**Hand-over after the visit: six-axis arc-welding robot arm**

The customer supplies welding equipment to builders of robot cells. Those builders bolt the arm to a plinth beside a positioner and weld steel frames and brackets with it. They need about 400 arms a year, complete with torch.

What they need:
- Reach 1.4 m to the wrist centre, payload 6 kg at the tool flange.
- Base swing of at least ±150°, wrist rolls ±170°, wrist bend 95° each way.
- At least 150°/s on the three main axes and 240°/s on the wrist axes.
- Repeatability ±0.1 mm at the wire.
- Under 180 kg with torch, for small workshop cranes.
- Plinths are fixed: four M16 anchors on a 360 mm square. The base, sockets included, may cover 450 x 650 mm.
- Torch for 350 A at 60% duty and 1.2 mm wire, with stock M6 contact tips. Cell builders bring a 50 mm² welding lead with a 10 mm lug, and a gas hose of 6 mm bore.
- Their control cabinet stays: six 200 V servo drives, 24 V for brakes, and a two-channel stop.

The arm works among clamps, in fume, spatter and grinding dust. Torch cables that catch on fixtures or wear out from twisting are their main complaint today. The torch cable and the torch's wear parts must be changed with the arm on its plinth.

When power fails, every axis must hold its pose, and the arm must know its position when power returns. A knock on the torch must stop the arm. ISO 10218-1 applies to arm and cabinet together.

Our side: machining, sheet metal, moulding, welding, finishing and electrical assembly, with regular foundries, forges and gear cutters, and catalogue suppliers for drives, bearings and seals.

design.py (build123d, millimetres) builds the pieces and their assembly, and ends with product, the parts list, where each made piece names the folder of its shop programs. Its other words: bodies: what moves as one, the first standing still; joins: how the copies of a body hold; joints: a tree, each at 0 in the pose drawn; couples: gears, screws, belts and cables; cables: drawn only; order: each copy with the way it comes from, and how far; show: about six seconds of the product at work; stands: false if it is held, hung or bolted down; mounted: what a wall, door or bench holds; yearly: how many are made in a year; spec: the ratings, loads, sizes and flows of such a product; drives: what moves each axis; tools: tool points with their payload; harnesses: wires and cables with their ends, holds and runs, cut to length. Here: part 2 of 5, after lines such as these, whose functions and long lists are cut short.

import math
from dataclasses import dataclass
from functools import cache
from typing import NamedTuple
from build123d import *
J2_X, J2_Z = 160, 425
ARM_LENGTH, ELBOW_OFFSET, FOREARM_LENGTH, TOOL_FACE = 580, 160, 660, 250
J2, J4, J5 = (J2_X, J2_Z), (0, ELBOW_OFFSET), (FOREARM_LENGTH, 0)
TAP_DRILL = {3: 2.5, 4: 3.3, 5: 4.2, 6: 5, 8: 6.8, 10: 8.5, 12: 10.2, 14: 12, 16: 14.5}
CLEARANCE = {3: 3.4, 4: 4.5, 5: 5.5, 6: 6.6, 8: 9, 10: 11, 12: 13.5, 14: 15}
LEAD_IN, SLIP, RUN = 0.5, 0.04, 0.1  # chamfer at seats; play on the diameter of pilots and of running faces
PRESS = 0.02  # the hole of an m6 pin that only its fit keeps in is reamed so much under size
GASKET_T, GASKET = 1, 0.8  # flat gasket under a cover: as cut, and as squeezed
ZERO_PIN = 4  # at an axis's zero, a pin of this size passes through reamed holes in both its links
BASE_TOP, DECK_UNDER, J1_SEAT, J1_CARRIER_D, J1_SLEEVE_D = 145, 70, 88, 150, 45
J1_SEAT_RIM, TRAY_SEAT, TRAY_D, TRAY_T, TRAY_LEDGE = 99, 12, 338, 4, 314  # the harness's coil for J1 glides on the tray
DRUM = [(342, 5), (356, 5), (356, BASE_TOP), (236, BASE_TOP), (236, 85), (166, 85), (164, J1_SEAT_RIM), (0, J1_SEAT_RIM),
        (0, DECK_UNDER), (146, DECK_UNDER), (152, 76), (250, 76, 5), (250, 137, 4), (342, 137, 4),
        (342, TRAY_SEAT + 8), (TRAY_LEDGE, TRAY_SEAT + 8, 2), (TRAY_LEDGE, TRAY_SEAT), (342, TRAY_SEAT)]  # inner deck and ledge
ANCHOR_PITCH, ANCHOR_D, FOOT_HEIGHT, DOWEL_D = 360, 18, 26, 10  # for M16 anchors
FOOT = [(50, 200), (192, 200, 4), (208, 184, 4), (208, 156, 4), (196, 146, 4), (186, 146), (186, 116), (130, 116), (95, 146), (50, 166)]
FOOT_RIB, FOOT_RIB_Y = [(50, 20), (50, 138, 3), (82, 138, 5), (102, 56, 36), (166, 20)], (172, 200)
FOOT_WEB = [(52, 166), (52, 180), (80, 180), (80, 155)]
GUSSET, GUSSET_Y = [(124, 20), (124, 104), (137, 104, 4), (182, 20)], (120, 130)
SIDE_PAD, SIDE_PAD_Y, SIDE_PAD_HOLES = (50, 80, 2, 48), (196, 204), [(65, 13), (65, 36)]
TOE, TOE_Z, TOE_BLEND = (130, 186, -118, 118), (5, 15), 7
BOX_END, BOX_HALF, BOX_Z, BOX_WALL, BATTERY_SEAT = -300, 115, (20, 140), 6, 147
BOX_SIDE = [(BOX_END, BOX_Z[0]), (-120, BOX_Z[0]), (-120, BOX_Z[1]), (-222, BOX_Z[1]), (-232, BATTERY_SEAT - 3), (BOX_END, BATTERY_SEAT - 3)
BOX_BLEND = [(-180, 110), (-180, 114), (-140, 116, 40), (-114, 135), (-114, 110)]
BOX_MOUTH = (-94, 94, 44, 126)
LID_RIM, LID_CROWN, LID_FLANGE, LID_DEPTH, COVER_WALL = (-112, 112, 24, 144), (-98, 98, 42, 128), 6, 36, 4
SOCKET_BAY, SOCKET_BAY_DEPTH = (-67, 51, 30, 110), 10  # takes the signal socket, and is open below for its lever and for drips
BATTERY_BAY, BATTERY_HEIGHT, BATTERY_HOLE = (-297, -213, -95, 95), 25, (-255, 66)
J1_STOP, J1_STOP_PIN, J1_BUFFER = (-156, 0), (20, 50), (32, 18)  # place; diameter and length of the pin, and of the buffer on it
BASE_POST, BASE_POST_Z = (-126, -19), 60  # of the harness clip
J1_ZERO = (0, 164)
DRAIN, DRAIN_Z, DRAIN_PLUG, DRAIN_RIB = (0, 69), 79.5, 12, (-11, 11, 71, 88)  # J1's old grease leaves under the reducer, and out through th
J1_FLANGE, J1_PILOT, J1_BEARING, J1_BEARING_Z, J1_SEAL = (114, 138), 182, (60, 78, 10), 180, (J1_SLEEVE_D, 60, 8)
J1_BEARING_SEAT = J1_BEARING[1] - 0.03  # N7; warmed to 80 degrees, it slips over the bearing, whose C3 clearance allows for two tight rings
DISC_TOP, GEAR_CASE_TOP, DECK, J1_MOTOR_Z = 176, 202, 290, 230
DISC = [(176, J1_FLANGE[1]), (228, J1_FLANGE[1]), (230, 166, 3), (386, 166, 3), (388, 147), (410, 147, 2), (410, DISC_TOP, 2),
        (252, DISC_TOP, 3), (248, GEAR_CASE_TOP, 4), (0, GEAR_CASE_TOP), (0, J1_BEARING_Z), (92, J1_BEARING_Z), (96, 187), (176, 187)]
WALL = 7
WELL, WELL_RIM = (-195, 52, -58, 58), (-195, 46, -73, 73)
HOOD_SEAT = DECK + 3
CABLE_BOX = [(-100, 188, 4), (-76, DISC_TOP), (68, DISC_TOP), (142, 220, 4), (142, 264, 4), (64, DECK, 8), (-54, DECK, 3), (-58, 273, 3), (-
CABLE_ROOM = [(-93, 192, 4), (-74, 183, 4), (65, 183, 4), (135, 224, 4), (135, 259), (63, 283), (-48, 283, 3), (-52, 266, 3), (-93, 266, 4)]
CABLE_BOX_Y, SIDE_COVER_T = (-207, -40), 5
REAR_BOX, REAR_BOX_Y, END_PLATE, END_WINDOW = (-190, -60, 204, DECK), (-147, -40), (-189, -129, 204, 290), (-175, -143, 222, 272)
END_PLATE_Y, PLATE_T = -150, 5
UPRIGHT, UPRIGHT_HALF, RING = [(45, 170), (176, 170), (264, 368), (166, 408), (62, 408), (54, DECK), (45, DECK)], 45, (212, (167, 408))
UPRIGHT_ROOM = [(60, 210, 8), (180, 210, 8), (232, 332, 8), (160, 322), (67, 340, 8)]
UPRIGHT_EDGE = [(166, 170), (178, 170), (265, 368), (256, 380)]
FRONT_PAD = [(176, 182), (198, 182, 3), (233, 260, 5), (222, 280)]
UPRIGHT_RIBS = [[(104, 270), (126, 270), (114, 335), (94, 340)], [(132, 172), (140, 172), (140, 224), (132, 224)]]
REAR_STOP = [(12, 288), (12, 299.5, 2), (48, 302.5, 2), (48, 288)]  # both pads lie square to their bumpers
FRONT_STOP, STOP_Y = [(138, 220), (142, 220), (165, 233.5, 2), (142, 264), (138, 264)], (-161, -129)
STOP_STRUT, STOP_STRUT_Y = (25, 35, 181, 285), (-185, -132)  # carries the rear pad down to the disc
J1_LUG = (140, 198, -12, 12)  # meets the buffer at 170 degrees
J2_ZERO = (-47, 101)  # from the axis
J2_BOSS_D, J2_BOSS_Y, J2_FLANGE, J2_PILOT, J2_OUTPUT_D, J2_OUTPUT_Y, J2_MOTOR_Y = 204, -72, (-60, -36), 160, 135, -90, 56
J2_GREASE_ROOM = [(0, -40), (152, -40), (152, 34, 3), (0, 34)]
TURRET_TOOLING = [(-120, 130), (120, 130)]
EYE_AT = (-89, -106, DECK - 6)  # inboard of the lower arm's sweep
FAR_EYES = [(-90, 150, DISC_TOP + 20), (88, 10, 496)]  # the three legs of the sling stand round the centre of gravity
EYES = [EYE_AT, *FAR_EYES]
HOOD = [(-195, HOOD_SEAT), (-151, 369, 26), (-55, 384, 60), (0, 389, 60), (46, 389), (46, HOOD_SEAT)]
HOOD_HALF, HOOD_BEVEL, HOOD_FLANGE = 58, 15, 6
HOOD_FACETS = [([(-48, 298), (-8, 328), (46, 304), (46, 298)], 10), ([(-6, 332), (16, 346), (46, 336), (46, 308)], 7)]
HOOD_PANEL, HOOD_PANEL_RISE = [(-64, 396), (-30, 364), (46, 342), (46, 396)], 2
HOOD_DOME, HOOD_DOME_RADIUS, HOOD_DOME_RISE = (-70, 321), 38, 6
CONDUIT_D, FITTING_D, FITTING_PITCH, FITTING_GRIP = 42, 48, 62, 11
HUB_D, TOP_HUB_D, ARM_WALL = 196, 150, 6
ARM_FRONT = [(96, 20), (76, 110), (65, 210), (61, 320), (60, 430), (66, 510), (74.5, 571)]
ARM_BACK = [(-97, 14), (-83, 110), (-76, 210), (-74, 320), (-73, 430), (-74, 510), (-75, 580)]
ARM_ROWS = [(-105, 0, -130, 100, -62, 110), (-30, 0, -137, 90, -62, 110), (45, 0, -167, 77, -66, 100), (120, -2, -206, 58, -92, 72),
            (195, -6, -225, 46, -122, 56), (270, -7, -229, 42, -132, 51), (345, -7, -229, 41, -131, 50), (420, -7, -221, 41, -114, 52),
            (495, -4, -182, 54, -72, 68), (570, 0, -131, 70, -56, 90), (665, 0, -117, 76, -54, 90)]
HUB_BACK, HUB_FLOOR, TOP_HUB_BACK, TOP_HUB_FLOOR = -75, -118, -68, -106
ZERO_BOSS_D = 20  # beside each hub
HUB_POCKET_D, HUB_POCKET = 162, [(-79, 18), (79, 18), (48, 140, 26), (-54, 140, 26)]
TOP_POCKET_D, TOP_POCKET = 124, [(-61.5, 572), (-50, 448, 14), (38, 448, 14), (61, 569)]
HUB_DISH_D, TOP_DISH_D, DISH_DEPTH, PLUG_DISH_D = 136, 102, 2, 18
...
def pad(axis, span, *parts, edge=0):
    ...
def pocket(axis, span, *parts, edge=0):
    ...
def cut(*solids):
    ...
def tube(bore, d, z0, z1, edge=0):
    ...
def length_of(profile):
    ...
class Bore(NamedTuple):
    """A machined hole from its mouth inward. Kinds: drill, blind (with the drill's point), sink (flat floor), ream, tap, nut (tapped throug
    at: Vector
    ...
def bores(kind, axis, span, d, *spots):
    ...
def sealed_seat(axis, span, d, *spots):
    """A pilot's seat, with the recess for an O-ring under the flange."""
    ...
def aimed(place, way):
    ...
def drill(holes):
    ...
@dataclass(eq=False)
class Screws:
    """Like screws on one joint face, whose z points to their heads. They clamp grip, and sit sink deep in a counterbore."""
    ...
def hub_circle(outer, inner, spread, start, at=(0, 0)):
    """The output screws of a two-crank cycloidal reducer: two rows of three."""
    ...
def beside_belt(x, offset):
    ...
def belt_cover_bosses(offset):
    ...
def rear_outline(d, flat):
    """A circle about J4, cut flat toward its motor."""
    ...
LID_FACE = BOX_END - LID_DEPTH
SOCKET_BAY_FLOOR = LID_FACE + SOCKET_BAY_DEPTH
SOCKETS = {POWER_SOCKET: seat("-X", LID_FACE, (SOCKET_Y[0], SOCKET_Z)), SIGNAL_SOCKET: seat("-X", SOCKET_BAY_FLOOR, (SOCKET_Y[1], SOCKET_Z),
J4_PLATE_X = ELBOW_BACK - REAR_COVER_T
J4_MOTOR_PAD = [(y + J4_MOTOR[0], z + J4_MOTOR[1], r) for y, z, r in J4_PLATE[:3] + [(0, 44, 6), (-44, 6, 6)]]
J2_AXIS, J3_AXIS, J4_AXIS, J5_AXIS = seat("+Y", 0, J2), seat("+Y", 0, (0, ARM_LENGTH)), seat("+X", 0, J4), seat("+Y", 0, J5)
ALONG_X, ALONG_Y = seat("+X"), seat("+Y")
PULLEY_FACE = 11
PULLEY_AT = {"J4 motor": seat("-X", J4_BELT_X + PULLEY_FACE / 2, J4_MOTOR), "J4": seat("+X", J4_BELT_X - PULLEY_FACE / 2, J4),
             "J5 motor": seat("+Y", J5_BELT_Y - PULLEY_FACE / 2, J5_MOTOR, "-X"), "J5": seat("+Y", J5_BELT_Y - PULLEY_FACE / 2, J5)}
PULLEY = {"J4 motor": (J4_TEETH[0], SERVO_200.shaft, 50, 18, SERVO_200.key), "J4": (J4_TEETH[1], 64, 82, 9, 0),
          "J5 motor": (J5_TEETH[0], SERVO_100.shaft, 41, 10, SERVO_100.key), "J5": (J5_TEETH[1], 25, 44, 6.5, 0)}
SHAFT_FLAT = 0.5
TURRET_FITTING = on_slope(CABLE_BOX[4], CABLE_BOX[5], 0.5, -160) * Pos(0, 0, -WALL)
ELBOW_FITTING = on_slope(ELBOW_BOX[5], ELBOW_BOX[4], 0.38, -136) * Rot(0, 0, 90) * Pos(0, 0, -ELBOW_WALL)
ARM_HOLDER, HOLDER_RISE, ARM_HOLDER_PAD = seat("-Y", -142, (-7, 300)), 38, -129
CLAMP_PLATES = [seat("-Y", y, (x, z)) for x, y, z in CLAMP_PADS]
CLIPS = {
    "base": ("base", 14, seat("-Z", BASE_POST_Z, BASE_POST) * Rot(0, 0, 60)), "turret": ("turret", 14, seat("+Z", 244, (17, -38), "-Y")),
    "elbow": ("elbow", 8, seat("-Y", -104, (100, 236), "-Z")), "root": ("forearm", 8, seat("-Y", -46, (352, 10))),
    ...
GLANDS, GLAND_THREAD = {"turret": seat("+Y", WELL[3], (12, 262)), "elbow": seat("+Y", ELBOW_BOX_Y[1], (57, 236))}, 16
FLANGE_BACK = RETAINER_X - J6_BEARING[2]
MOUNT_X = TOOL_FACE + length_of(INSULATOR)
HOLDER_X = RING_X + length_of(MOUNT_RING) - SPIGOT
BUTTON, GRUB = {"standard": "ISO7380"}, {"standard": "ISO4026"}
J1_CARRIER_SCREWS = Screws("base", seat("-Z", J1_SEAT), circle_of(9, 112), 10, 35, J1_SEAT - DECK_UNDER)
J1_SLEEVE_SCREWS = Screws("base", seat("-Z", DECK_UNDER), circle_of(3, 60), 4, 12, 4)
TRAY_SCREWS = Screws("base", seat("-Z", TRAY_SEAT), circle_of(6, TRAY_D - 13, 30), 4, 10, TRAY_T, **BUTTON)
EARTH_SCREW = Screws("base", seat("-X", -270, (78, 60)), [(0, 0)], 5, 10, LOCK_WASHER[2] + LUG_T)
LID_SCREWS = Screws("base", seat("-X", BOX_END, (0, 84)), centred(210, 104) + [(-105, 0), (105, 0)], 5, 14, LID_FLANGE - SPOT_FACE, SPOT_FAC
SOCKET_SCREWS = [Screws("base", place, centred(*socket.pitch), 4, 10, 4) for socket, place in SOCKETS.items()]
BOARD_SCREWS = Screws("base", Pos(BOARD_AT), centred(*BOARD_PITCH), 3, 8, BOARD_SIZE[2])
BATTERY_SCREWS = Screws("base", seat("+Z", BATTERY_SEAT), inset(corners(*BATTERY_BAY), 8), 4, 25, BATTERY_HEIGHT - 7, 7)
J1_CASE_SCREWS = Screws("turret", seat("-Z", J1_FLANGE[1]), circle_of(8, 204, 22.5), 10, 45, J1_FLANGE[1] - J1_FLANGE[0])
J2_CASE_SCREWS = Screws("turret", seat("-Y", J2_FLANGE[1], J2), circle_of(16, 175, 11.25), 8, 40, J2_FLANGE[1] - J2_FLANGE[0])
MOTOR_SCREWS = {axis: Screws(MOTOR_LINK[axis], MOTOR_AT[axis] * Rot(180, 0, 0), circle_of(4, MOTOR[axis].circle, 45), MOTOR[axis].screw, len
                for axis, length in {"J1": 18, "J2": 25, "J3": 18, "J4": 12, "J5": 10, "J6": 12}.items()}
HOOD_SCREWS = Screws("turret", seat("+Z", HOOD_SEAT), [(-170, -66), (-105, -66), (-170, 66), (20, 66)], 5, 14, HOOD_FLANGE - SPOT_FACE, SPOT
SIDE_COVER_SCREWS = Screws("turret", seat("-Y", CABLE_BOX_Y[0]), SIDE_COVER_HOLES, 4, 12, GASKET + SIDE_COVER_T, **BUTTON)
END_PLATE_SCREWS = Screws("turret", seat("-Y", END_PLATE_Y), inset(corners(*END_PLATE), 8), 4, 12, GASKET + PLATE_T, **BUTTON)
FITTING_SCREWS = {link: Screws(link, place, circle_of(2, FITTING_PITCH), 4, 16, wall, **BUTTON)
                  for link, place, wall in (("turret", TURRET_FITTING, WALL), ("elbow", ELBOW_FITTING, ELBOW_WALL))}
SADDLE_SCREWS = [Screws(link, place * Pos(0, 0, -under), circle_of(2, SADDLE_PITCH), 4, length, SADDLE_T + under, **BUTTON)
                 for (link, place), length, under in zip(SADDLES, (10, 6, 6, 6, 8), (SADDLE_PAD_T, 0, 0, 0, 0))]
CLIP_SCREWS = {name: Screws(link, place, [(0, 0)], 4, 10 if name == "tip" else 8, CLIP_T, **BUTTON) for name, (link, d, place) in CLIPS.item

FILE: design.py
J2_HUB_SCREWS = Screws("lower arm", seat("-Y", J2_OUTPUT_Y), hub_circle(100, 86, 35, 90), 14, 35, 13, J2_OUTPUT_Y - HUB_FLOOR - 13)
J3_HUB_SCREWS = Screws("lower arm", seat("-Y", J3_OUTPUT_Y), hub_circle(74, 64, 33, 0, (0, ARM_LENGTH)), 10, 25, 11, J3_OUTPUT_Y - TOP_HUB_FLOOR - 11)
CLAMP_PLATE_SCREWS = [Screws("lower arm", place, CLAMP_PLATE_HOLES, 5, 12, PLATE_T, **BUTTON) for place in CLAMP_PLATES]
ARM_HOLDER_SCREWS = Screws("lower arm", ARM_HOLDER * Rot(180, 0, 0), circle_of(2, 24), 5, 25, ARM_HOLDER_PAD - ARM_HOLDER.position.Y, **BUTTON)

J3_CASE_SCREWS = Screws("elbow", seat("-Y", J3_FLANGE[1]), circle_of(16, 135, 11.25), 6, 35, J3_FLANGE[1] - J3_FLANGE[0])
J4_CASE_SCREWS = Screws("elbow", seat("-X", J4_WALL[1], J4), circle_of(12, 112, 15), 5, 20, J4_WALL[1] - J4_WALL[0])
REAR_COVER_SCREWS = Screws("elbow", seat("-X", ELBOW_BACK, J4), circle_of(6, REAR_COVER_D - 12, 60 - J4_MOTOR_ANGLE), 4, 12, GASKET + REAR_COVER_T, **BUTTON)
J4_PLATE_SCREWS = Screws("elbow", seat("-X", J4_PLATE_X, J4_MOTOR), [(8, -37), (-37, 4), (37, 0)], 4, 12, MOTOR_PLATE_T, **BUTTON)
ELBOW_LID_SCREWS = Screws("elbow", seat("-Y", ELBOW_BOX_Y[0]), ELBOW_LID_HOLES, 4, 12, COVER_WALL, **BUTTON)
FEEDER_SCREWS = Screws("elbow", seat("-Y", FEEDER_LUG_Y[0]), FEEDER_HOLES, 6, 20, FEEDER_T)
SWIVEL_AT = seat("-X", REAR_COVER_X[0], J4)
SWIVEL_SCREWS = Screws("elbow", SWIVEL_AT, circle_of(3, 52, 90), 4, 8, 3, **BUTTON)
PULLEY_SCREWS = {name: Screws(name[:2] + (" rotor" if key else " input"), PULLEY_AT[name] * seat("+X", bore / 2 + (key * 0.4 if key else -SHAFT_FLAT), (0, PULLEY_FACE + hub / 2)),
                              [(0, 0)], 4, 8, 8, **GRUB) for name, (teeth, bore, d, hub, key) in PULLEY.items()}

J4_OUTPUT_SCREWS = Screws("forearm", seat("-X", J4_OUTPUT_X[1]), circle_of(12, 148, 15), 5, 35, J4_OUTPUT_X[1] - J4_OUTPUT_X[0])
J5_CASE_SCREWS = Screws("forearm", seat("-Y", J5_FLANGE[1], J5), circle_of(8, 75, 22.5), 3, 12, J5_FLANGE[1] - J5_FLANGE[0])
J5_PLATE_SCREWS = Screws("forearm", seat("-Y", J5_PLATE_Y, J5_MOTOR), [(40, -6), (-12, -40), (22, -40)], 4, 12, MOTOR_PLATE_T)
BELT_FLANGE_SCREWS = Screws("J5 rotor", PULLEY_AT["J5 motor"] * Rot(180, 0, 0), circle_of(3, 21, 60), 3, 6, 1.5)
GUARD_SCREW = Screws("forearm", seat("-Y", GUARD_Y), [beside_belt(606, 6)], 4, 8, GUARD_T, **BUTTON)
BELT_COVER_SCREWS = Screws("forearm", seat("+Y", BEAM_FACE + BELT_SPIGOT[1]), flipped(belt_cover_bosses(31), 1, -1), 4, 40, 33, 42)
ROOT_COVER_SCREWS = Screws("forearm", seat("-Y", ROOT_FACE), ROOT_COVER_HOLES, 4, 12, COVER_WALL, **BUTTON)
ROOT_COVER_TIP_SCREWS = Screws("forearm", seat("-Y", ROOT_FACE), ROOT_COVER_TIP_HOLES, 4, 10, COVER_WALL, **BUTTON)

J5_OUTPUT_SCREWS = Screws("wrist", seat("+Y", J5_OUTPUT_Y), circle_of(6, 50, 30), 4, 35, 28, WRIST_INNER - J5_OUTPUT_Y - 28)
WRIST_COVER_SCREWS = Screws("wrist", seat("+Y", WRIST_FACE), [(62, -20), (62, 20), (184, -20), (184, 20)], 3, 25, 21, WRIST_INNER - WRIST_FACE - 21)
GEARHEAD_SCREWS = Screws("wrist", seat("+X", GEARHEAD_X[1], J6_MOTOR), circle_of(4, 55, 45), 3, 10, GEARHEAD_FLANGE[1])
ADAPTER_SCREWS = Screws("wrist", seat("-X", GEARHEAD_X[0], J6_MOTOR), circle_of(4, 38), 3, 25, 20, GEARHEAD_X[0] - J6_MOTOR_X - 20)
MOTOR_COVER_SCREWS = Screws("wrist", seat("-X", J6_MOTOR_X, J6_MOTOR), [(-24, -24), (-24, 24), (37, -21), (37, 21)], 3, 10, GASKET + MOTOR_COVER_WALL)
CAP_SCREWS = Screws("wrist", seat("+X", HEAD_X[1], J6_MOTOR), circle_of(6, 81)[3:] + [(40.5, 0)], 3, 12, CAP_T)
RETAINER_SCREWS = Screws("wrist", seat("+X", HEAD_X[1]), circle_of(6, 100), 3, 35, RETAINER_X + RETAINER_T - HEAD_X[1] - 3, 3)
J6_PINION_AT = seat("+X", J6_GEAR_X[0], J6_MOTOR)
J6_PINION_SCREW = Screws("J6 input", seat("+X", J6_GEAR_X[1], J6_MOTOR), [(0, 0)], 4, 10, 1.5, **BUTTON)

RING_GEAR_SCREWS = Screws("flange", seat("+X", FLANGE_BACK + SPIGOT_JOINT), circle_of(6, TOOL_CIRCLE, 30), 4, 20, 9.5, 4.5)
TOOL_SCREWS = Screws("flange", seat("+X", TOOL_FACE), circle_of(6, TOOL_CIRCLE), 4, 16, 9, length_of(INSULATOR) - 9)
MOUNT_SCREWS = Screws("flange", seat("+X", MOUNT_X), circle_of(6, 73, TOOL_CLOCK), 4, 20, 10, HOLDER_X - MOUNT_X - 10)
HOLDER_SCREWS = Screws("torch", seat("+X", HOLDER_X), circle_of(6, 64, 30), 4, 12, 6.5, 47.5)
NECK_SCREW = Screws("torch", seat("+Y", NECK_FLAT, (HOLDER_X + NECK_SCREW_Z, 0)), [(0, 0)], 6, 10, 10, 20, **GRUB)

# Grease plugs close the gear rooms of J1 to J3 and J6, and the way to the J4 bearing's grease hole: link, face, length of the hole.
PLUG_D, PLUG_PITCH, PLUG_LENGTH = 8, 1, 8  # DIN 906: its 1:16 taper draws up tight in the port, and is drawn parallel
PLUGS = [("turret", seat("+Z", GEAR_CASE_TOP, (0, 76)), 15), ("turret", seat("+Y", UPRIGHT_HALF, (J2_X, J2_Z - 67)), 11),
         ("lower arm", seat("-Y", HUB_FLOOR, (-34, 6)), J2_OUTPUT_Y - HUB_FLOOR), ("lower arm", seat("-Y", TOP_HUB_FLOOR, (0, ARM_LENGTH - 22)), J3_OUTPUT_Y - TOP_HUB_FLOOR),
         ("elbow", seat("+Y", BARREL_Y[1], (0, -58)), 10), ("elbow", seat("-Y", -103, (157, ELBOW_OFFSET + 8)), 22),
         ("wrist", Rot(150, 0, 0) * seat("+Y", HEAD_D / 2, (225.5, 0)), 15), ("wrist", seat("+X", HEAD_X[1] + CAP_T + CAP_BOSS_RISE, CAP_BOSS[1]), CAP_T + CAP_BOSS_RISE)]
BLANKS = [seat("-Y", ROOT_FLOOR, spot) for spot in FOREARM_TOOLING[:-1]] + [seat("-Y", BEAM_FLOOR, FOREARM_TOOLING[-1])]  # shut the tooling holes
BREATHER_AT = seat("-Z", ADAPTER[2], (128, -8))
CAP_DOWELS = circle_of(2, CAP_DOWEL_CIRCLE, CAP_DOWEL_ANGLE)
# The dowels that clock the torch, from the flange to the torch body: joint face and place
TORCH_DOWELS = [(TOOL_FACE, circle_of(1, TOOL_CIRCLE, TOOL_CLOCK)[0]), (MOUNT_X, circle_of(1, 73, 45)[0]), (HOLDER_X, (30, 0)), (HOLDER_X + BODY_SHOULDER, (-15.5, 0))]
NECK_KEY_AT = seat("+Z", 6, (HOLDER_X + NECK_KEY_Z, 0))


def dowel_hole(number, way):
    x, spot = TORCH_DOWELS[number]
    return bores("ream", "X", (x, x + 6 * way), 3, spot)


def gland_hole(link):
    return Bore(GLANDS[link].position, WAY["-Y"], GLAND_THREAD, WALL, "nut")


def plug_holes(link):
    return [Bore(place.position, aimed(place, WAY["-Z"]), PLUG_D, depth, "port") for owner, place, depth in PLUGS if owner == link]


def taps_of(*patterns):
    return [hole for screws in patterns for hole in screws.taps()]


def clip_posts(link, height):
    for name, (owner, d, place) in CLIPS.items():
        if owner == link and name != "tip":  # the tip clip stands on the pulley guard
            add(place * prism("Z", (-height, 0), (14, (0, 0))))


def screw_bosses(screws, d, depth):
    add(screws.face * prism("Z", (-depth, 0), *[(d, spot) for spot in screws.spots]))


# ================================================================ the six links
# The small blends between ribs, pads and walls are left off
QUARTERS = [(1, 1), (1, -1), (-1, 1), (-1, -1)]
ANCHORS = centred(ANCHOR_PITCH, ANCHOR_PITCH)
DRAIN_AT = seat("+Y", DRUM[1][0] / 2, (0, DRAIN_Z))
BASE_SEATS = bores("seal", "Z", (J1_SEAT_RIM, J1_SEAT), J1_CARRIER_D) + sealed_seat("Z", (DECK_UNDER, J1_SEAT), J1_SLEEVE_D)[:1] + bores("seat", "Z", (J1_SEAT, DECK_UNDER), J1_SLEEVE_D)

BASE_HOLES = [
    *bores("sink", "Z", (FOOT_HEIGHT, FOOT_HEIGHT - 1), 32, *ANCHORS), *bores("drill", "Z", (FOOT_HEIGHT - 1, 0), ANCHOR_D, *ANCHORS),
    *bores("ream", "Z", (0, FOOT_HEIGHT), DOWEL_D, (150, 152), (-150, 152)),
    *[hole for su, sv in QUARTERS for hole in bores("tap", "Y", (sv * SIDE_PAD_Y[1], sv * (SIDE_PAD_Y[1] - 14)), 8, *flipped(SIDE_PAD_HOLES, su))],
    *J1_CARRIER_SCREWS.clear(), *TRAY_SCREWS.taps(through=8), *taps_of(J1_SLEEVE_SCREWS, EARTH_SCREW, LID_SCREWS, BOARD_SCREWS, BATTERY_SCREWS, CLIP_SCREWS["base"]),
    *bores("ream", "Z", (BASE_TOP, BASE_TOP + J1_BUFFER[1] - J1_STOP_PIN[1]), J1_STOP_PIN[0], J1_STOP), *bores("ream", "Z", (BASE_TOP, BASE_TOP - 10), ZERO_PIN, J1_ZERO),
    *bores("drill", "Z", (J1_SEAT, DRAIN_Z), 5, DRAIN), *bores("blind", "Y", (DRAIN_AT.position.Y, DRAIN[1] - 3), TAP_DRILL[DRAIN_PLUG], (0, DRAIN_Z)),
    Bore(DRAIN_AT.position, WAY["-Y"], DRAIN_PLUG, 16, "tap"),
]


def base_toe():
    """The ledge between the front feet, blended into the drum."""
    drum_r, top = DRUM[1][0] / 2, TOE_Z[1] + TOE_BLEND
    with BuildPart() as toe:
        revolve(Plane.XZ * outline([(drum_r - 3, TOE_Z[0]), (2 * drum_r, TOE_Z[0]), (2 * drum_r, TOE_Z[1]), (drum_r, TOE_Z[1], TOE_BLEND),
                                    (drum_r, top + 1), (drum_r - 3, top + 1)]), Axis.Z)
        add(prism("Z", (0, BASE_TOP), corners(*TOE)), mode=Mode.INTERSECT)
    return toe.part


def base_casting():
    with BuildPart() as base:
        pad("Y", (-BOX_HALF, BOX_HALF), BOX_SIDE, edge=3)
        pad("Z", (BOX_Z[0] + 3, BOX_Z[1] - 3), BOX_BLEND, flipped(BOX_BLEND, 1, -1))
        pad("Z", (BOX_Z[1] - 2, BATTERY_SEAT), corners(*BATTERY_BAY, 4))
        pocket("Z", (0, BASE_TOP), (DRUM[0][0] + 4, (0, 0)))
        add(revolved(DRUM))
        pocket("X", (BOX_END + 16, -128), corners(BOX_WALL - BOX_HALF, BOX_HALF - BOX_WALL, BOX_Z[0] + BOX_WALL, BOX_Z[1] - BOX_WALL, 8))
        pocket("X", (BOX_END, BOX_END + 16), corners(*BOX_MOUTH, 8))
        pad("X", (-270, -250), corners(70, BOX_HALF - 2, 52, 68, 4))  # earth boss
        screw_bosses(BATTERY_SCREWS, 12, 18)
        pocket("Z", (BATTERY_SEAT - 7, BATTERY_SEAT), inset(corners(*BATTERY_BAY, 26), 12))
        screw_bosses(BOARD_SCREWS, 8, 8)
        pocket("Z", (BOX_Z[1] - 10, BATTERY_SEAT), (20, BATTERY_HOLE))
        for su, sv in QUARTERS:
            pad("Z", (0, FOOT_HEIGHT), flipped(FOOT, su, sv))
            pad("Y", [sv * y for y in FOOT_RIB_Y], flipped(FOOT_RIB, su), edge=2)
            pad("Z", (FOOT_HEIGHT, FOOT_RIB[1][1] - 3), flipped(FOOT_WEB, su, sv))
            pad("Y", [sv * y for y in SIDE_PAD_Y], flipped(corners(*SIDE_PAD, 3), su))
        for side in (1, -1):
            pad("Y", [side * y for y in GUSSET_Y], GUSSET, edge=2)
        add(base_toe())
        pad("Z", (BASE_TOP - 42, BASE_TOP), (38, J1_STOP))
        pad("Z", (BASE_TOP - 17, BASE_TOP), (20, J1_ZERO))
        pad("Y", (DRAIN[1] - 5, DRAIN_AT.position.Y - 3), corners(*DRAIN_RIB, 3))
        pad("Z", (BASE_POST_Z, 100), centred(16, 16, BASE_POST, 5))
    return base.part


WELL_MOUTH = corners(WELL[0] + WALL, WELL_RIM[1] - WALL, WELL[2] + WALL, WELL[3] - WALL, 5)
TURRET_SEATS = [
    *bores("seal", "Z", (J1_FLANGE[1], J1_FLANGE[1] + 14), J1_PILOT + SLIP), *bores("seat", "Z", (J1_BEARING_Z, J1_BEARING_Z + J1_BEARING[2]), J1_BEARING_SEAT),
    *bores("relief", "Z", (J1_BEARING_Z + J1_BEARING[2], J1_BEARING_Z + J1_BEARING[2] + 1), 72),
    *bores("seat", "Z", (J1_BEARING_Z + J1_BEARING[2] + 1, GEAR_CASE_TOP - 3), J1_SEAL[1]), *bores("relief", "Z", (GEAR_CASE_TOP - 3, GEAR_CASE_TOP), J1_SLEEVE_D + 3),
    *sealed_seat("Z", (J1_MOTOR_Z, J1_MOTOR_Z - 4), SERVO_750.pilot, J1_MOTOR),
    *bores("seat", "Y", (J2_BOSS_Y, J2_FLANGE[1]), 192, J2), *bores("seal", "Y", (J2_FLANGE[1], J2_FLANGE[1] + 16), J2_PILOT, J2),
    *sealed_seat("Y", (J2_MOTOR_Y, 34), SERVO_1500.pilot, J2),
]
TURRET_HOLES = [
    *taps_of(J1_CASE_SCREWS, J2_CASE_SCREWS, MOTOR_SCREWS["J1"], HOOD_SCREWS, SIDE_COVER_SCREWS, END_PLATE_SCREWS, CLIP_SCREWS["turret"], CLIP_SCREWS["J2 lead"]),
    *MOTOR_SCREWS["J2"].taps(), *FITTING_SCREWS["turret"].clear(), *plug_holes("turret"),
    *[Bore(Vector(spot), WAY["-Z"], 10, 20, "tap") for spot in EYES],
    *bores("drill", "Z", (DISC_TOP - 10, DISC_TOP), CLEARANCE[6], *TURRET_TOOLING), gland_hole("turret"),
    *bores("ream", "Z", (DISC_TOP + 12, DISC_TOP - 10), ZERO_PIN, J1_ZERO), *bores("ream", "Y", (J2_BOSS_Y + 2, J2_BOSS_Y + 20), ZERO_PIN, shifted(J2, J2_ZERO)),
]


def turret_casting():
    with BuildPart() as turret:
        pad("Y", CABLE_BOX_Y, CABLE_BOX)
        pad("Y", REAR_BOX_Y, corners(*REAR_BOX, 4))
        pad("Y", (END_PLATE_Y, REAR_BOX_Y[0]), corners(*END_PLATE, 4))
        pad("Z", (DISC_TOP - 2, DECK), corners(*WELL, 12))
        pad("Z", (DECK - 14, HOOD_SEAT), corners(*WELL_RIM, 8))
        pocket("Y", (CABLE_BOX_Y[0], CABLE_BOX_Y[1] - 6), CABLE_ROOM)
        pocket("Y", (REAR_BOX_Y[0] + 12, WELL[2] - 16), inset(corners(*REAR_BOX[:1], -84, *REAR_BOX[2:], 10), WALL))
        pocket("Y", (WELL[2] - 16, WELL[2]), inset(corners(REAR_BOX[0], CABLE_BOX[0][0] + WALL, REAR_BOX[2], DECK - 14 + WALL, 10), WALL))  # cored under the well's rim
        pocket("Y", (END_PLATE_Y, REAR_BOX_Y[0] + 12), corners(*END_WINDOW, 8))
        pocket("Z", (DISC_TOP - 2, HOOD_SEAT), WELL_MOUTH)
        pocket("Z", (J1_FLANGE[1], GEAR_CASE_TOP - 4), (J1_PILOT + 10, (0, 0)))
        pad("Y", (-UPRIGHT_HALF, UPRIGHT_HALF), UPRIGHT, edge=4)
        add(seat("+Y", 0, RING[1]) * revolved(tube(0, RING[0], -UPRIGHT_HALF, UPRIGHT_HALF, 3)))
        pad("Y", (-UPRIGHT_HALF - 9, -UPRIGHT_HALF + 6), UPRIGHT_EDGE, *UPRIGHT_RIBS, edge=2)
        pad("Y", (-UPRIGHT_HALF - 4, 0), FRONT_PAD, edge=2)
        pad("Y", (J2_BOSS_Y, -8), (J2_BOSS_D, J2))
        pad("Y", (0, J2_MOTOR_Y), centred(SERVO_1500.frame + 6, SERVO_1500.frame + 6, J2, 10))
        pad("Y", (-4, 24), corners(178, 204, 496, 518, 2))
        pad("Y", (J2_BOSS_Y + 2, J2_BOSS_Y + 20), wrapped(60, J2, 18, shifted(J2, J2_ZERO)))
        pocket("Y", (WALL - UPRIGHT_HALF, UPRIGHT_HALF), UPRIGHT_ROOM)
        pocket("Z", (J1_FLANGE[1], GEAR_CASE_TOP - 4), (J1_PILOT + 10, (0, 0)))
        add(revolved(DISC))
        pad("Z", (GEAR_CASE_TOP - 2, J1_MOTOR_Z), centred(SERVO_750.frame + 2, SERVO_750.frame + 2, J1_MOTOR, 8))
        pocket("Z", (J1_BEARING_Z + 2, J1_MOTOR_Z), (35, J1_MOTOR))
        pad("Y", STOP_Y, REAR_STOP, FRONT_STOP)
        pad("Y", STOP_STRUT_Y, corners(*STOP_STRUT))
        pad("Z", (DISC_TOP - 2, DISC_TOP + 12), (14, J1_ZERO))
        pad("Z", (BASE_TOP + 3, DISC_TOP - 4), corners(*J1_LUG, 4))
        pad("Z", (EYE_AT[2] - 30, EYE_AT[2]), (26, EYE_AT))
        pad("Z", (EYE_AT[2] - WALL, EYE_AT[2] + 2), (44, EYE_AT))
        pocket("Z", (EYE_AT[2], DECK), (32, EYE_AT))
        for spot, height in zip(FAR_EYES, (22, 36)):
            pad("Z", (spot[2] - height, spot[2]), (26, spot))
        cut(J2_AXIS * revolved(J2_GREASE_ROOM))
        screw_bosses(SIDE_COVER_SCREWS, 12, 15)
        clip_posts("turret", 44)
        cut(TURRET_FITTING * revolved(tube(0, FITTING_D + 1, -1, WALL + 1)))
    return turret.part


def arm_outline(wall=0):
    """The lower arm seen along its axes: two hubs and the waisted flanks between them."""
    with BuildSketch() as sketch:
        with BuildLine():
            front = Spline([(x - wall, z) for x, z in ARM_FRONT])
            back = Spline([(x + wall, z) for x, z in ARM_BACK])
            ThreePointArc(back @ 0, (0, wall - HUB_D / 2), front @ 0)
            ThreePointArc(front @ 1, (0, ARM_LENGTH + TOP_HUB_D / 2 - wall), back @ 1)
        make_face()
    return sketch.sketch


def arm_body(wall=0):
    """The bowed, bevelled beam; with a wall, the duct inside it."""
    sections = []
    for z, x, outer, outer_half, inner, inner_half in ARM_ROWS:
        half = (outer_half + inner_half + inner - outer) / 2
        side = [(outer_half, outer), (half, outer + half - outer_half), (inner_half, inner)]
        sections.append(across("Z", z) * outline(inset([(x + u, y) for u, y in side + flipped(side[::-1], -1)], wall)).face())
    with BuildPart() as body:
        loft(sections)
        add(prism("Y", (-250, 0), arm_outline(wall)), mode=Mode.INTERSECT)
        if wall:
            add(prism("Z", ARM_DUCT_Z, corners(-120, 120, -250, J2_OUTPUT_Y - 8)), mode=Mode.INTERSECT)
    return body.part


TOP_HUB = (0, ARM_LENGTH)
# Both seats are larger than the boring head, and are finished by a side mill in one pass
ARM_SEATS = bores("seal", "Y", (HUB_BACK, J2_OUTPUT_Y), J2_OUTPUT_D) + bores("seal", "Y", (TOP_HUB_BACK, J3_OUTPUT_Y), J3_OUTPUT_D, TOP_HUB)
ARM_HOLES = [
    *J2_HUB_SCREWS.clear(), *J3_HUB_SCREWS.clear(), *ARM_HOLDER_SCREWS.clear(), *plug_holes("lower arm"), *taps_of(*CLAMP_PLATE_SCREWS),
    *[Bore(Vector(spot), Vector(-side, 0, 0), 8, BUMPER_THREAD, "tap") for spot, side in BUMPERS],
    *bores("ream", "Y", (HUB_BACK, HUB_BACK - 10), ZERO_PIN, J2_ZERO), *bores("ream", "Y", (TOP_HUB_BACK, TOP_HUB_BACK - 10), ZERO_PIN, shifted(TOP_HUB, J3_ZERO)),
]


def lower_arm_casting():
    with BuildPart() as arm:
        add(arm_body())
        pocket("X", (-120, 120), [(HUB_BACK, -120), (HUB_BACK, 300), (TOP_HUB_BACK, 300), (TOP_HUB_BACK, 680), (0, 680), (0, -120)])
        pad("Y", (HUB_FLOOR + 10, HUB_BACK), (J2_OUTPUT_D + 22, (0, 0)))
        pad("Y", (TOP_HUB_FLOOR + 10, TOP_HUB_BACK), (J3_OUTPUT_D + 20, TOP_HUB))
        pad("Y", (HUB_BACK - 20, HUB_BACK), (ZERO_BOSS_D, J2_ZERO))
        pad("Y", (TOP_HUB_BACK - 20, TOP_HUB_BACK), (ZERO_BOSS_D, shifted(TOP_HUB, J3_ZERO)))
        pad("Y", HEEL_Y, ARM_HEEL)
        cut(arm_body(ARM_WALL))
        for (x, y, z), side in BUMPERS:
            pad("X", (x - side * BUMPER_BLOCK_DEPTH[side], x), centred(BUMPER_BLOCK, BUMPER_BLOCK, (y, z), 5), edge=2)
        pocket("Y", (-250, HUB_FLOOR - DISH_DEPTH), HUB_POCKET, (HUB_POCKET_D, (0, 0)))
        pocket("Y", (-250, TOP_HUB_FLOOR - DISH_DEPTH), TOP_POCKET, (TOP_POCKET_D, TOP_HUB))
        pocket("Y", (HUB_FLOOR - DISH_DEPTH, HUB_FLOOR), (HUB_DISH_D, (0, 0)))
        pocket("Y", (TOP_HUB_FLOOR - DISH_DEPTH, TOP_HUB_FLOOR), (TOP_DISH_D, TOP_HUB))
        cut(*[place * revolved(tube(0, PLUG_DISH_D, -1, 0)) for link, place, depth in PLUGS if link == "lower arm"])
        for floor, hub, (d, (a, b)) in ((J2_OUTPUT_Y, (0, 0), J2_CRANKS), (J3_OUTPUT_Y, TOP_HUB, J3_CRANKS)):
            pocket("Y", (floor - GREASE_DEPTH, 0), wrapped(GREASE_GROOVE, a, GREASE_GROOVE, b), (GREASE_WELL_D, hub))
        for place in CLAMP_PLATES:
            add(place * prism("Z", (-15, 0), centred(*CLAMP_PLATE, r=4)))
        pad("Y", (ARM_HOLDER.position.Y, ARM_HOLDER_PAD), centred(44, 24, (ARM_HOLDER.position.X, ARM_HOLDER.position.Z), 6))
    return arm.part


ELBOW_SEATS = [
    *bores("seat", "Y", (BARREL_Y[0], J3_FLANGE[1]), 147), *bores("seal", "Y", (J3_FLANGE[1], J3_FLANGE[1] + 12), J3_PILOT),
    *sealed_seat("Y", (J3_MOTOR_Y, 10), SERVO_750.pilot),
    *bores("seat", "X", (ELBOW_FACE, J4_OUTPUT_X[0] - 7), J4_OUTPUT_D + 4, J4), *bores("seat", "X", (J4_OUTPUT_X[0] - 7, J4_WALL[1]), J4_CASE_D, J4),
]
RISER_TAPS = bores("tap", "Y", (RISER_PAD_Y, RISER_PAD_Y + 8), 4, *RISER_PAD_HOLES) + bores("tap", "Y", (BACK_STOP_Y[1], BACK_STOP_Y[1] + 8), 4, HEEL_HOLE)
ELBOW_HOLES = [
    *taps_of(J3_CASE_SCREWS, REAR_COVER_SCREWS, ELBOW_LID_SCREWS, FEEDER_SCREWS, CLIP_SCREWS["elbow"], CLIP_SCREWS["J3 lead"]), *MOTOR_SCREWS["J3"].taps(),
    *J4_PLATE_SCREWS.taps(), *RISER_TAPS,
    *J4_CASE_SCREWS.clear(), *FITTING_SCREWS["elbow"].clear(), *plug_holes("elbow"), gland_hole("elbow"),
    *bores("tap", "Z", (FEEDER_PAD_Z[1], FEEDER_PAD_Z[1] - 12), 6, *corners(*FEEDER_PAD_HOLES)),
    *bores("ream", "Y", (BARREL_Y[0] + 2, BARREL_Y[0] + 20), ZERO_PIN, J3_ZERO), *bores("ream", "X", (ELBOW_FACE - 1, ELBOW_FACE - 11), ZERO_PIN, shifted(J4, J4_ZERO)),
]


def elbow_casting():
    with BuildPart() as elbow:
        pad("Y", ELBOW_BOX_Y, ELBOW_BOX)
        pad("Y", BACK_STOP_Y, BACK_STOP)
        pocket("X", (30, 170), [(ELBOW_BOX_Y[0] + 14, 292), (ELBOW_BOX_Y[1] + 1, 292), (ELBOW_BOX_Y[1] + 1, 266)])
        pad("X", (ELBOW_BACK + 6, 140), [(ELBOW_BOX_Y[1] - 1, 264), (-30, 226), (-60, 134), (ELBOW_BOX_Y[1] - 1, 138)])
        pocket("Y", (ELBOW_BOX_Y[0], ELBOW_BOX_Y[1] - WALL), inset(ELBOW_BOX, [30] + [ELBOW_WALL] * 5))
        pocket("X", (46, 134), [(ELBOW_BOX_Y[0], 250), (ELBOW_BOX_Y[0], 285), (ELBOW_BOX_Y[0] + 14, 285), (ELBOW_BOX_Y[1] - WALL, 262), (ELBOW_BOX_Y[1] - WALL, 250)])
        screw_bosses(ELBOW_LID_SCREWS, 11, 16)
        add(J4_AXIS * revolved(J4_HOUSING))
        pad("Y", BARREL_Y, (BARREL_D, (0, 0)))
        pad("Y", (0, J3_MOTOR_Y), centred(SERVO_750.frame + 2, SERVO_750.frame + 2, r=8))
        pad("Y", RISER_Y, RISER, edge=2)
        pad("Y", (RISER_Y[0] + 4, -40), RISER_NECK)
        pad("Y", (RISER_PAD_Y, RISER_Y[0] + 3), *[corners(*limits, 3) for limits in RISER_PADS])
        pad("Y", (58, J3_MOTOR_Y - 3), LOBE_RIB)
        pad("X", (ELBOW_BACK + 3, ELBOW_FACE - 4), MOTOR_LOBE, edge=3)
        pad("X", (J4_PLATE_X, ELBOW_BACK + 6), J4_MOTOR_PAD)
        pad("Y", FEEDER_LUG_Y, FEEDER_LUG)
        pad("Z", FEEDER_PAD_Z, corners(*FEEDER_PAD))
        pad("Y", (BACK_STOP_Y[1], RISER_Y[0] + 6), ELBOW_HEEL)
        pad("Y", (BARREL_Y[0] + 2, BARREL_Y[0] + 20), wrapped(50, (0, 0), 18, J3_ZERO))
        pad("Y", (-103, -90), corners(147, ELBOW_FACE - 1, ELBOW_OFFSET - 8, ELBOW_OFFSET + 36, 3))  # grease plug pad
        pad("Z", (ELBOW_OFFSET + 90, ELBOW_OFFSET + 110), corners(149, ELBOW_FACE - 1, -22, 2, 3))  # for the zero pin
        for points, span in RISER_POCKETS:
            pocket("Y", span, points)
        pocket("Y", (J3_MOTOR_Y - 2, 106), MOTOR_LOBE_POCKET)
        cut(ALONG_Y * revolved(J3_GREASE_ROOM))
        pocket("X", (ELBOW_BACK + 14, J4_WALL[0]), wrapped(96, J4, 64, J4_MOTOR))
        pocket("X", (J4_PLATE_X, J4_WALL[0]), rear_outline(*REAR_OPENING), (PULLEY["J4 motor"][2] + 8, J4_MOTOR))
        pocket("X", (J4_WALL[0], ELBOW_FACE), (90, J4))
        pocket("Y", (ELBOW_BOX_Y[1] - 10, -44), corners(ELBOW_BACK + 10, 104, ELBOW_OFFSET + 10, ELBOW_OFFSET + 38, 6))  # way to the J4 sleeve
        pocket("X", (ELBOW_BACK + 12, 102), [(-100, ELBOW_OFFSET + 30), (-100, ELBOW_OFFSET + 58), (-72, ELBOW_OFFSET + 30)])  # its edge, eased for the harness
        clip_posts("elbow", 14)
        cut(ELBOW_FITTING * revolved(tube(0, FITTING_D + 1, -1, WALL + 1)))
    return elbow.part


SLEEVE_FLANGE = (66, 3)  # of the J4 sleeve, clamped between reducer and forearm

GUARD_POSTS = [(hole.at.X, hole.at.Z) for hole in taps_of(CLIP_SCREWS["tip"], GUARD_SCREW)]
FOREARM_SEATS = [
    *bores("seat", "X", (FOREARM_BACK, J4_OUTPUT_X[1]), J4_OUTPUT_D), *bores("seat", "X", (J4_OUTPUT_X[1], J4_OUTPUT_X[1] + SLEEVE_FLANGE[1]), SLEEVE_FLANGE[0]),
    *bores("seat", "Y", (BEAM_FACE, J5_FLANGE[1]), 84, J5), *bores("seat", "Y", (J5_FLANGE[1], BEAM_INNER), J5_CASE_D, J5),
]
FOREARM_CLIP_TAPS = taps_of(*[screw for screw in CLIP_SCREWS.values() if screw.link == "forearm"])
FOREARM_HOLES = [
    *J4_OUTPUT_SCREWS.taps(through=FOREARM_DISC + HUB_BOSS[1] - J4_OUTPUT_X[1]), *BELT_COVER_SCREWS.clear(),
    *bores("sink", "Y", (BEAM_FACE, BEAM_FACE + BELT_SPIGOT_HOLE[1]), BELT_SPIGOT_HOLE[0], *belt_cover_bosses(31)),
    *taps_of(J5_CASE_SCREWS, J5_PLATE_SCREWS, ROOT_COVER_SCREWS, GUARD_SCREW), *FOREARM_CLIP_TAPS,
    *bores("ream", "X", (FOREARM_BACK + 3, FOREARM_DISC), ZERO_PIN, J4_ZERO), *bores("ream", "Y", (BEAM_INNER, BEAM_INNER - 10), ZERO_PIN, shifted(J5, J5_ZERO)),
    *bores("ream", "Y", (BEAM_INNER, BEAM_INNER + J5_BUFFER[1] - J5_STOP_PIN[1]), J5_STOP_PIN[0] - PRESS, J5_STOP),
    *bores("drill", "Y", (ROOT_FLOOR + WALL, ROOT_FLOOR), CLEARANCE[6], *FOREARM_TOOLING[:-1]), *bores("drill", "Y", (-56, BEAM_FLOOR), CLEARANCE[6], FOREARM_TOOLING[-1]),
]


def forearm_casting():
    with BuildPart() as forearm:
        pad("Y", (ROOT_FACE, 40), FOREARM_SIDE, (TIP_D, J5))
        add(prism("Z", (-100, 130), FOREARM_PLAN), mode=Mode.INTERSECT)
        pocket("X", (200, 460), FOREARM_CHIN)
        fillet([edge for edge in forearm.edges() if edge.bounding_box().min.Y > BEAM_FACE + 1 and (edge.center().X < 225 or abs((edge % 0.5).Z) < 0.999)], 4)
        add(ALONG_X * revolved(FOREARM_HUB))
        add([Rot(turn, 0, 0) * prism("Y", (-HUB_RIB_HALF, HUB_RIB_HALF), HUB_RIB) for turn in (0, 60, 120, 180)])
        pad("X", (FOREARM_DISC - 1, FOREARM_DISC + HUB_BOSS[1]), *[(HUB_BOSS[0], spot) for spot in J4_OUTPUT_SCREWS.spots], edge=0.8)
        pad("Y", (4, 30), FOREARM_LUG, edge=1.5)
        pad("Y", TIP_LUG_Y, corners(*TIP_LUG, 3))
        pad("Z", (90, 110), corners(FOREARM_BACK + 3, FOREARM_DISC, -22, 2, 3))  # for the zero pin
        pad("Z", (-112, -90), corners(FOREARM_BACK + 3, FOREARM_DISC, 8, 34, 3))
        pocket("Y", (ROOT_FACE, ROOT_FLOOR), ROOT_ROOM)
        pocket("Y", (ROOT_FACE, BEAM_FLOOR), BEAM_ROOM)
        pocket("Y", (BEAM_FACE, J5_FLANGE[0]), wrapped(56, beside_belt(590, 0), 58, J5))
        pocket("Y", (BEAM_FACE, GUARD_Y + 2), wrapped(60, beside_belt(590, 0), GUARD_D - 2, J5))
        pocket("Y", (ROOT_FLOOR, 30), corners(*MOTOR_ROOM, 6))
        pocket("Y", (ROOT_FLOOR + WALL, 40), *FOREARM_POCKETS)
        screw_bosses(ROOT_COVER_SCREWS, 11, 18)
        pad("Y", (ROOT_FACE, ROOT_FACE + 18), ROOT_BOSS_WEB)
        pad("Y", (ROOT_FACE, BRIDGE_UNDER), BRIDGE)
        pocket("Y", (ROOT_FACE, BEAM_FACE), corners(ROOT_END, BRIDGE[1][0] + 1, -60, 120))
        pocket("X", (FOREARM_BACK, 470), (BORE + 4, (0, 0)))
        pocket("Y", (ROOT_FLOOR - 1, 0), corners(*HARNESS_WINDOW, 8))
        screw_bosses(J5_PLATE_SCREWS, 14, ROOT_FLOOR - J5_PLATE_Y)
        pad("Y", (BEAM_FACE, BEAM_FLOOR), *[(22, spot) for spot in belt_cover_bosses(35.5)])
        pad("Y", (GUARD_Y, BEAM_FLOOR), *[(14, spot) for spot in GUARD_POSTS])
        pad("Y", (J5_FLANGE[0] - 3, BEAM_FLOOR), (22, J5_STOP))
        clip_posts("forearm", 18)
    return forearm.part


WRIST_SEATS = [
    *bores("seat", "Y", (WRIST_HUB_Y, J5_OUTPUT_Y), J5_OUTPUT_D), *bores("relief", "Y", (J5_OUTPUT_Y, J5_OUTPUT_Y + J5_COLLAR[1]), J5_COLLAR[0]),
    *bores("seat", "Y", (J5_OUTPUT_Y + J5_COLLAR[1], J5_SLEEVE_SEAT_END), J5_SLEEVE_D),
    *bores("seat", "X", (HEAD_X[1], GEAR_FLOOR), J6_TEETH[1] + 4), *bores("seat", "X", (HEAD_X[1], GEAR_FLOOR), J6_TEETH[0] + 4, J6_MOTOR),
    *bores("seat", "X", (GEAR_FLOOR, GEAR_FLOOR - BORE_SEAL[2]), BORE_SEAL[1]), *bores("relief", "X", (GEAR_FLOOR - BORE_SEAL[2], SEAL_BOSS_X), BORE + 3),
    *bores("seat", "X", (GEAR_FLOOR, GEARHEAD_X[1]), GEARHEAD_FLANGE[0], J6_MOTOR),
]
WRIST_HOLES = [
    *J5_OUTPUT_SCREWS.clear(), *WRIST_COVER_SCREWS.clear(), *taps_of(GEARHEAD_SCREWS, CAP_SCREWS, RETAINER_SCREWS), *CLIP_SCREWS["wrist"].taps(through=11),
    *bores("ream", "X", (HEAD_X[1], HEAD_X[1] - 6), 3, *CAP_DOWELS), *bores("ream", "Y", (WRIST_HUB_Y, WRIST_INNER), ZERO_PIN, J5_ZERO),
]


def wrist_casting():
    with BuildPart() as wrist:
        pad("Y", (WRIST_HUB_Y, WRIST_INNER), (WRIST_HUB_D, (0, 0)), (12, J5_ZERO))
        pad("X", (SEAL_BOSS_X, HEAD_X[0]), (BORE_SEAL[1] + 11, (0, 0)))
        pad("X", (0, HEAD_X[1]), [(WRIST_FACE, -WRIST_HALF), (WRIST_INNER, -WRIST_HALF, 4), (WRIST_INNER, WRIST_HALF, 4), (WRIST_FACE, WRIST_HALF)])
        add(ALONG_X * revolved([(0, HEAD_X[0]), (HEAD_D, HEAD_X[0], 4), (HEAD_D, HEAD_X[1]), (0, HEAD_X[1])]))
        add(seat("+X", 0, J6_MOTOR) * revolved([(0, GEAR_CASE_BACK), (GEAR_CASE_D - 3, GEAR_CASE_BACK, 3), (GEAR_CASE_D, HEAD_X[1]), (0, HEAD_X[1])]))
        pad("X", (GEAR_CASE_BACK + 4, HEAD_X[0] + 5), WRIST_WEB)
        pad("X", (GEAR_CASE_BACK + 4, LEAD_DUCT_X[1] + 6), LEAD_DUCT_ROOF)
        pad("Y", WRIST_LUG_Y, corners(*WRIST_LUG, 2))
        cut(seat("+X", 0, J6_MOTOR) * revolved([(0, GEAR_CASE_BACK), (GEARHEAD_D + 3, GEAR_CASE_BACK), (GEARHEAD_D + 3, 147), (74, 147, 4), (74, 184, 4),
                                                (GEARHEAD_D + 3, 184), (GEARHEAD_D + 3, HEAD_X[1]), (0, HEAD_X[1])]))
        pocket("Y", (WRIST_FACE, WRIST_FLOOR), corners(*WRIST_CHANNEL, 6))
        pocket("X", (-9, WRIST_CHANNEL[0] + 1), corners(*WRIST_WAY))
        pocket("X", LEAD_DUCT_X, LEAD_DUCT, edge=3)
        pocket("Y", (LEAD_DUCT[0][0], WRIST_FLOOR + 3), LEAD_DUCT_FLARE)
        pocket("X", (GEAR_CASE_BACK, LEAD_DUCT_X[0]), wrapped(LEAD_PORT[0] + 8, J6_MOTOR, *LEAD_PORT))
        pad("Y", (WRIST_FACE, WRIST_FLOOR), *[(15, spot) for spot in WRIST_COVER_SCREWS.spots])
        clip_posts("wrist", 6)
    return wrist.part


def machined(casting, holes, gasket=None):
    with BuildPart() as piece:
        add(casting)
        if gasket:
            cut(seat(*GASKETS[gasket][:2]) * prism("Z", (0, GASKET), centred(2000, 2000)))
        drill(holes)
    return piece.part


def make_base():
    return machined(base_casting(), BASE_SEATS + BASE_HOLES)


def make_turret():
    return machined(turret_casting(), TURRET_SEATS + TURRET_HOLES)


def make_lower_arm():
    return machined(lower_arm_casting(), ARM_SEATS + ARM_HOLES)


def make_elbow():
    return machined(elbow_casting(), ELBOW_SEATS + ELBOW_HOLES)


def make_forearm():
    return machined(forearm_casting(), FOREARM_SEATS + FOREARM_HOLES)


def make_wrist():
    return machined(wrist_casting(), WRIST_SEATS + WRIST_HOLES)


# ================================================================ cast covers
DRAFT = math.tan(math.radians(2))


def drafted(axis, span, points):
    return tapered(axis, (span[0], points), (span[1], inset(points, abs(span[1] - span[0]) * DRAFT)))


CONNECTOR_LID_HOLES = LID_SCREWS.clear() + [hole for screws in SOCKET_SCREWS for hole in screws.taps(through=LID_FLANGE)]


def connector_lid_hollow():
    with BuildPart() as hollow:
        add(drafted("X", (BOX_END, LID_FACE + LID_FLANGE), inset(corners(*LID_CROWN, 8), COVER_WALL)))
        cut(drafted("X", (LID_FACE + LID_FLANGE, SOCKET_BAY_FLOOR + LID_FLANGE), inset(corners(*SOCKET_BAY, 5), -COVER_WALL)))
        add([place * drafted("Z", (-LID_FLANGE, 0), centred(*socket.cut_out, r=3)) for socket, place in SOCKETS.items()])  # panel cut-outs of sizes 6B and 16B
    return hollow.part


def connector_lid_casting():
    with BuildPart() as lid:
        add(drafted("X", (BOX_END, BOX_END - LID_FLANGE), corners(*LID_RIM, 6)))
        add(drafted("X", (BOX_END - LID_FLANGE, LID_FACE), corners(*LID_CROWN, 8)))
        cut(drafted("X", (LID_FACE, SOCKET_BAY_FLOOR), corners(*SOCKET_BAY, 5)))
        cut(connector_lid_hollow())
    return lid.part


def battery_cover_hollow():
    return drafted("Z", (BATTERY_SEAT, BATTERY_SEAT + BATTERY_HEIGHT - COVER_WALL), inset(corners(*BATTERY_BAY, 34), COVER_WALL))


def battery_cover_casting():
    with BuildPart() as cover:
        add(drafted("Z", (BATTERY_SEAT, BATTERY_SEAT + BATTERY_HEIGHT), corners(*BATTERY_BAY, 4)))
        cut(battery_cover_hollow())
    return cover.part


def hood_body(wall=0):
    side = inset(HOOD, [wall] * 5 + [0])
    cheek = inset(side, [HOOD_BEVEL - wall / 2] * 4 + [0, 0])
    half, shoulder = HOOD_HALF - wall, HOOD_HALF - HOOD_BEVEL - wall / 2
    return tapered("Y", (-half, cheek), (-shoulder, side), (shoulder, side), (half, cheek))


def dome(radius, rise):
    with BuildPart() as cap:
        with Locations((0, 0, rise - radius)):
            Sphere(radius)
        split(bisect_by=Plane.XY)
    return cap.part


def motor_hood_casting():
    with BuildPart() as hood:
        add(hood_body())
        pad("Z", (HOOD_SEAT, HOOD_SEAT + HOOD_FLANGE), corners(*WELL_RIM, 8))
        for points, rise in HOOD_FACETS:
            pad("Y", (-HOOD_HALF - rise, 2 - HOOD_HALF), points)
        add(Pos(0, -HOOD_PANEL_RISE, HOOD_PANEL_RISE) * (hood_body() & prism("Y", (-HOOD_HALF - 1, HOOD_BEVEL + 8 - HOOD_HALF), HOOD_PANEL)))
        add(seat("-Y", -HOOD_HALF, HOOD_DOME) * dome(HOOD_DOME_RADIUS, HOOD_DOME_RISE))
        cut(hood_body(COVER_WALL))
    return hood.part


ELBOW_LID_BORES = ELBOW_LID_SCREWS.clear() + SADDLE_SCREWS[4].taps(through=7)


def elbow_lid_hollow():
    face = ELBOW_BOX_Y[0]
    return tapered("Y", (face, inset(ELBOW_LID_CROWN, [4, 2, 2, 2, 2])), (face - ELBOW_LID_RISE, inset(ELBOW_LID_CROWN, [8, 16, 28, 28, 16])))


def elbow_lid_casting():
    face, top = ELBOW_BOX_Y[0], ELBOW_BOX_Y[0] - COVER_WALL
    with BuildPart() as lid:
        add(drafted("Y", (face, top), ELBOW_BOX))
        add(tapered("Y", (top, ELBOW_LID_CROWN), (top - ELBOW_LID_RISE, inset(ELBOW_LID_CROWN, [4, 14, 26, 26, 14]))))
        cut(elbow_lid_hollow())
        add([SADDLE_SCREWS[4].face * Pos(spot) * revolved([(0, -7), (8, -7), (10, -3), (0, -3)]) for spot in SADDLE_SCREWS[4].spots])
    return lid.part


def belt_cover_outline(by, rear=0):
    points = inset(BELT_COVER, [by, 0, by, by, rear])
    with BuildSketch() as sketch:
        with BuildLine():
            Polyline([p[:2] for p in points[2:] + points[:2]])
            ThreePointArc(points[1][:2], (FOREARM_LENGTH + TIP_D / 2 - by, 0), points[2][:2])
        make_face()
        for u, v, radius in points[3:] + points[:1]:
            fillet(sketch.vertices().sort_by_distance((u, v, 0))[0], radius)
    return sketch.sketch


BELT_COVER_HOLES = BELT_COVER_SCREWS.taps() + ROOT_COVER_TIP_SCREWS.taps(through=8)


def belt_cover_hollow():
    return tapered("Y", (BEAM_FACE, belt_cover_outline(COVER_WALL, COVER_WALL)), (ROOT_FACE + 3.5, belt_cover_outline(BELT_COVER_BEVEL + 1, COVER_WALL + 0.4)))


def belt_cover_casting():
    with BuildPart() as cover:
        add(tapered("Y", (BEAM_FACE, belt_cover_outline(0)), (BEAM_FACE - 3, belt_cover_outline(0.2, 0.2)), (ROOT_FACE, belt_cover_outline(BELT_COVER_BEVEL, 0.6))))
        cut(belt_cover_hollow())
        for spot in belt_cover_bosses(31):
            add(seat("+Y", 0, spot) * revolved([(0, ROOT_FACE + 3), (14, ROOT_FACE + 3), (13, BEAM_FACE), (0, BEAM_FACE)]))
        for spot in ROOT_COVER_TIP_HOLES:
            add(seat("+Y", 0, spot) * revolved([(0, ROOT_FACE + 3), (12, ROOT_FACE + 3), (11, ROOT_FACE + 8), (0, ROOT_FACE + 8)]))
    return cover.part


ROOT_COVER_BORES = ROOT_COVER_SCREWS.clear() + ROOT_COVER_TIP_SCREWS.clear()


def root_cover_casting():
    top = ROOT_FACE - COVER_WALL
    with BuildPart() as cover:
        add(tapered("Y", (ROOT_FACE, ROOT_COVER), (top, inset(ROOT_COVER, 1))))
        add(tapered("Y", (top, ROOT_COVER_PANEL), (top - 2, inset(ROOT_COVER_PANEL, 5))))
    return cover.part


def wrist_cover_hollow():
    crown = corners(*WRIST_COVER_CROWN, 3)
    return tapered("Y", (WRIST_FACE, inset(crown, [-3, 18, -3, 20])), (WRIST_FACE - WRIST_COVER_RISE + COVER_WALL, inset(crown, [3, 22, 3, 24])))


def wrist_cover_casting():
    rim, crown, top = corners(*WRIST_COVER, 4), corners(*WRIST_COVER_CROWN, 3), WRIST_FACE - WRIST_COVER_RISE
    with BuildPart() as cover:
        add(tapered("Y", (WRIST_FACE, rim), (WRIST_FACE - 3, inset(rim, 0.2)), (top, crown)))
        cut(wrist_cover_hollow())
        cut(tapered("Y", (top, centred(8, 28, (80, 0), 2)), (top + 0.8, centred(6, 26, (80, 0), 1.5))))  # recess for a label
    return cover.part


def make_connector_lid():
    return machined(connector_lid_casting(), CONNECTOR_LID_HOLES, "Lid gasket")


def make_battery_cover():
    return machined(battery_cover_casting(), BATTERY_SCREWS.clear(), "Battery gasket")


def make_motor_hood():
    return machined(motor_hood_casting(), HOOD_SCREWS.clear(), "Hood gasket")


def make_elbow_lid():
    return machined(elbow_lid_casting(), ELBOW_LID_BORES, "Elbow gasket")


def make_belt_cover():
    with BuildPart() as cover:
        add(machined(belt_cover_casting(), [], "Belt gasket"))
        pad("Y", (BEAM_FACE - GASKET, BEAM_FACE + BELT_SPIGOT[1]), *[(BELT_SPIGOT[0], spot) for spot in belt_cover_bosses(31)])
        drill(BELT_COVER_HOLES)
    return cover.part


def make_root_cover():
    return machined(root_cover_casting(), ROOT_COVER_BORES, "Root gasket")


def make_wrist_cover():
    return machined(wrist_cover_casting(), WRIST_COVER_SCREWS.taps(), "Wrist gasket")


# ================================================================ gaskets
ROOT_WINDOW = [ROOT_ROOM[0], (356, 104, 6), (356, -49, 6), *ROOT_ROOM[-2:]]
MOTOR_COVER = [(y, z - J6_DROP, r) for y, z, r in MOTOR_COVER_HALF + flipped(MOTOR_COVER_HALF[::-1], 1, -1)]
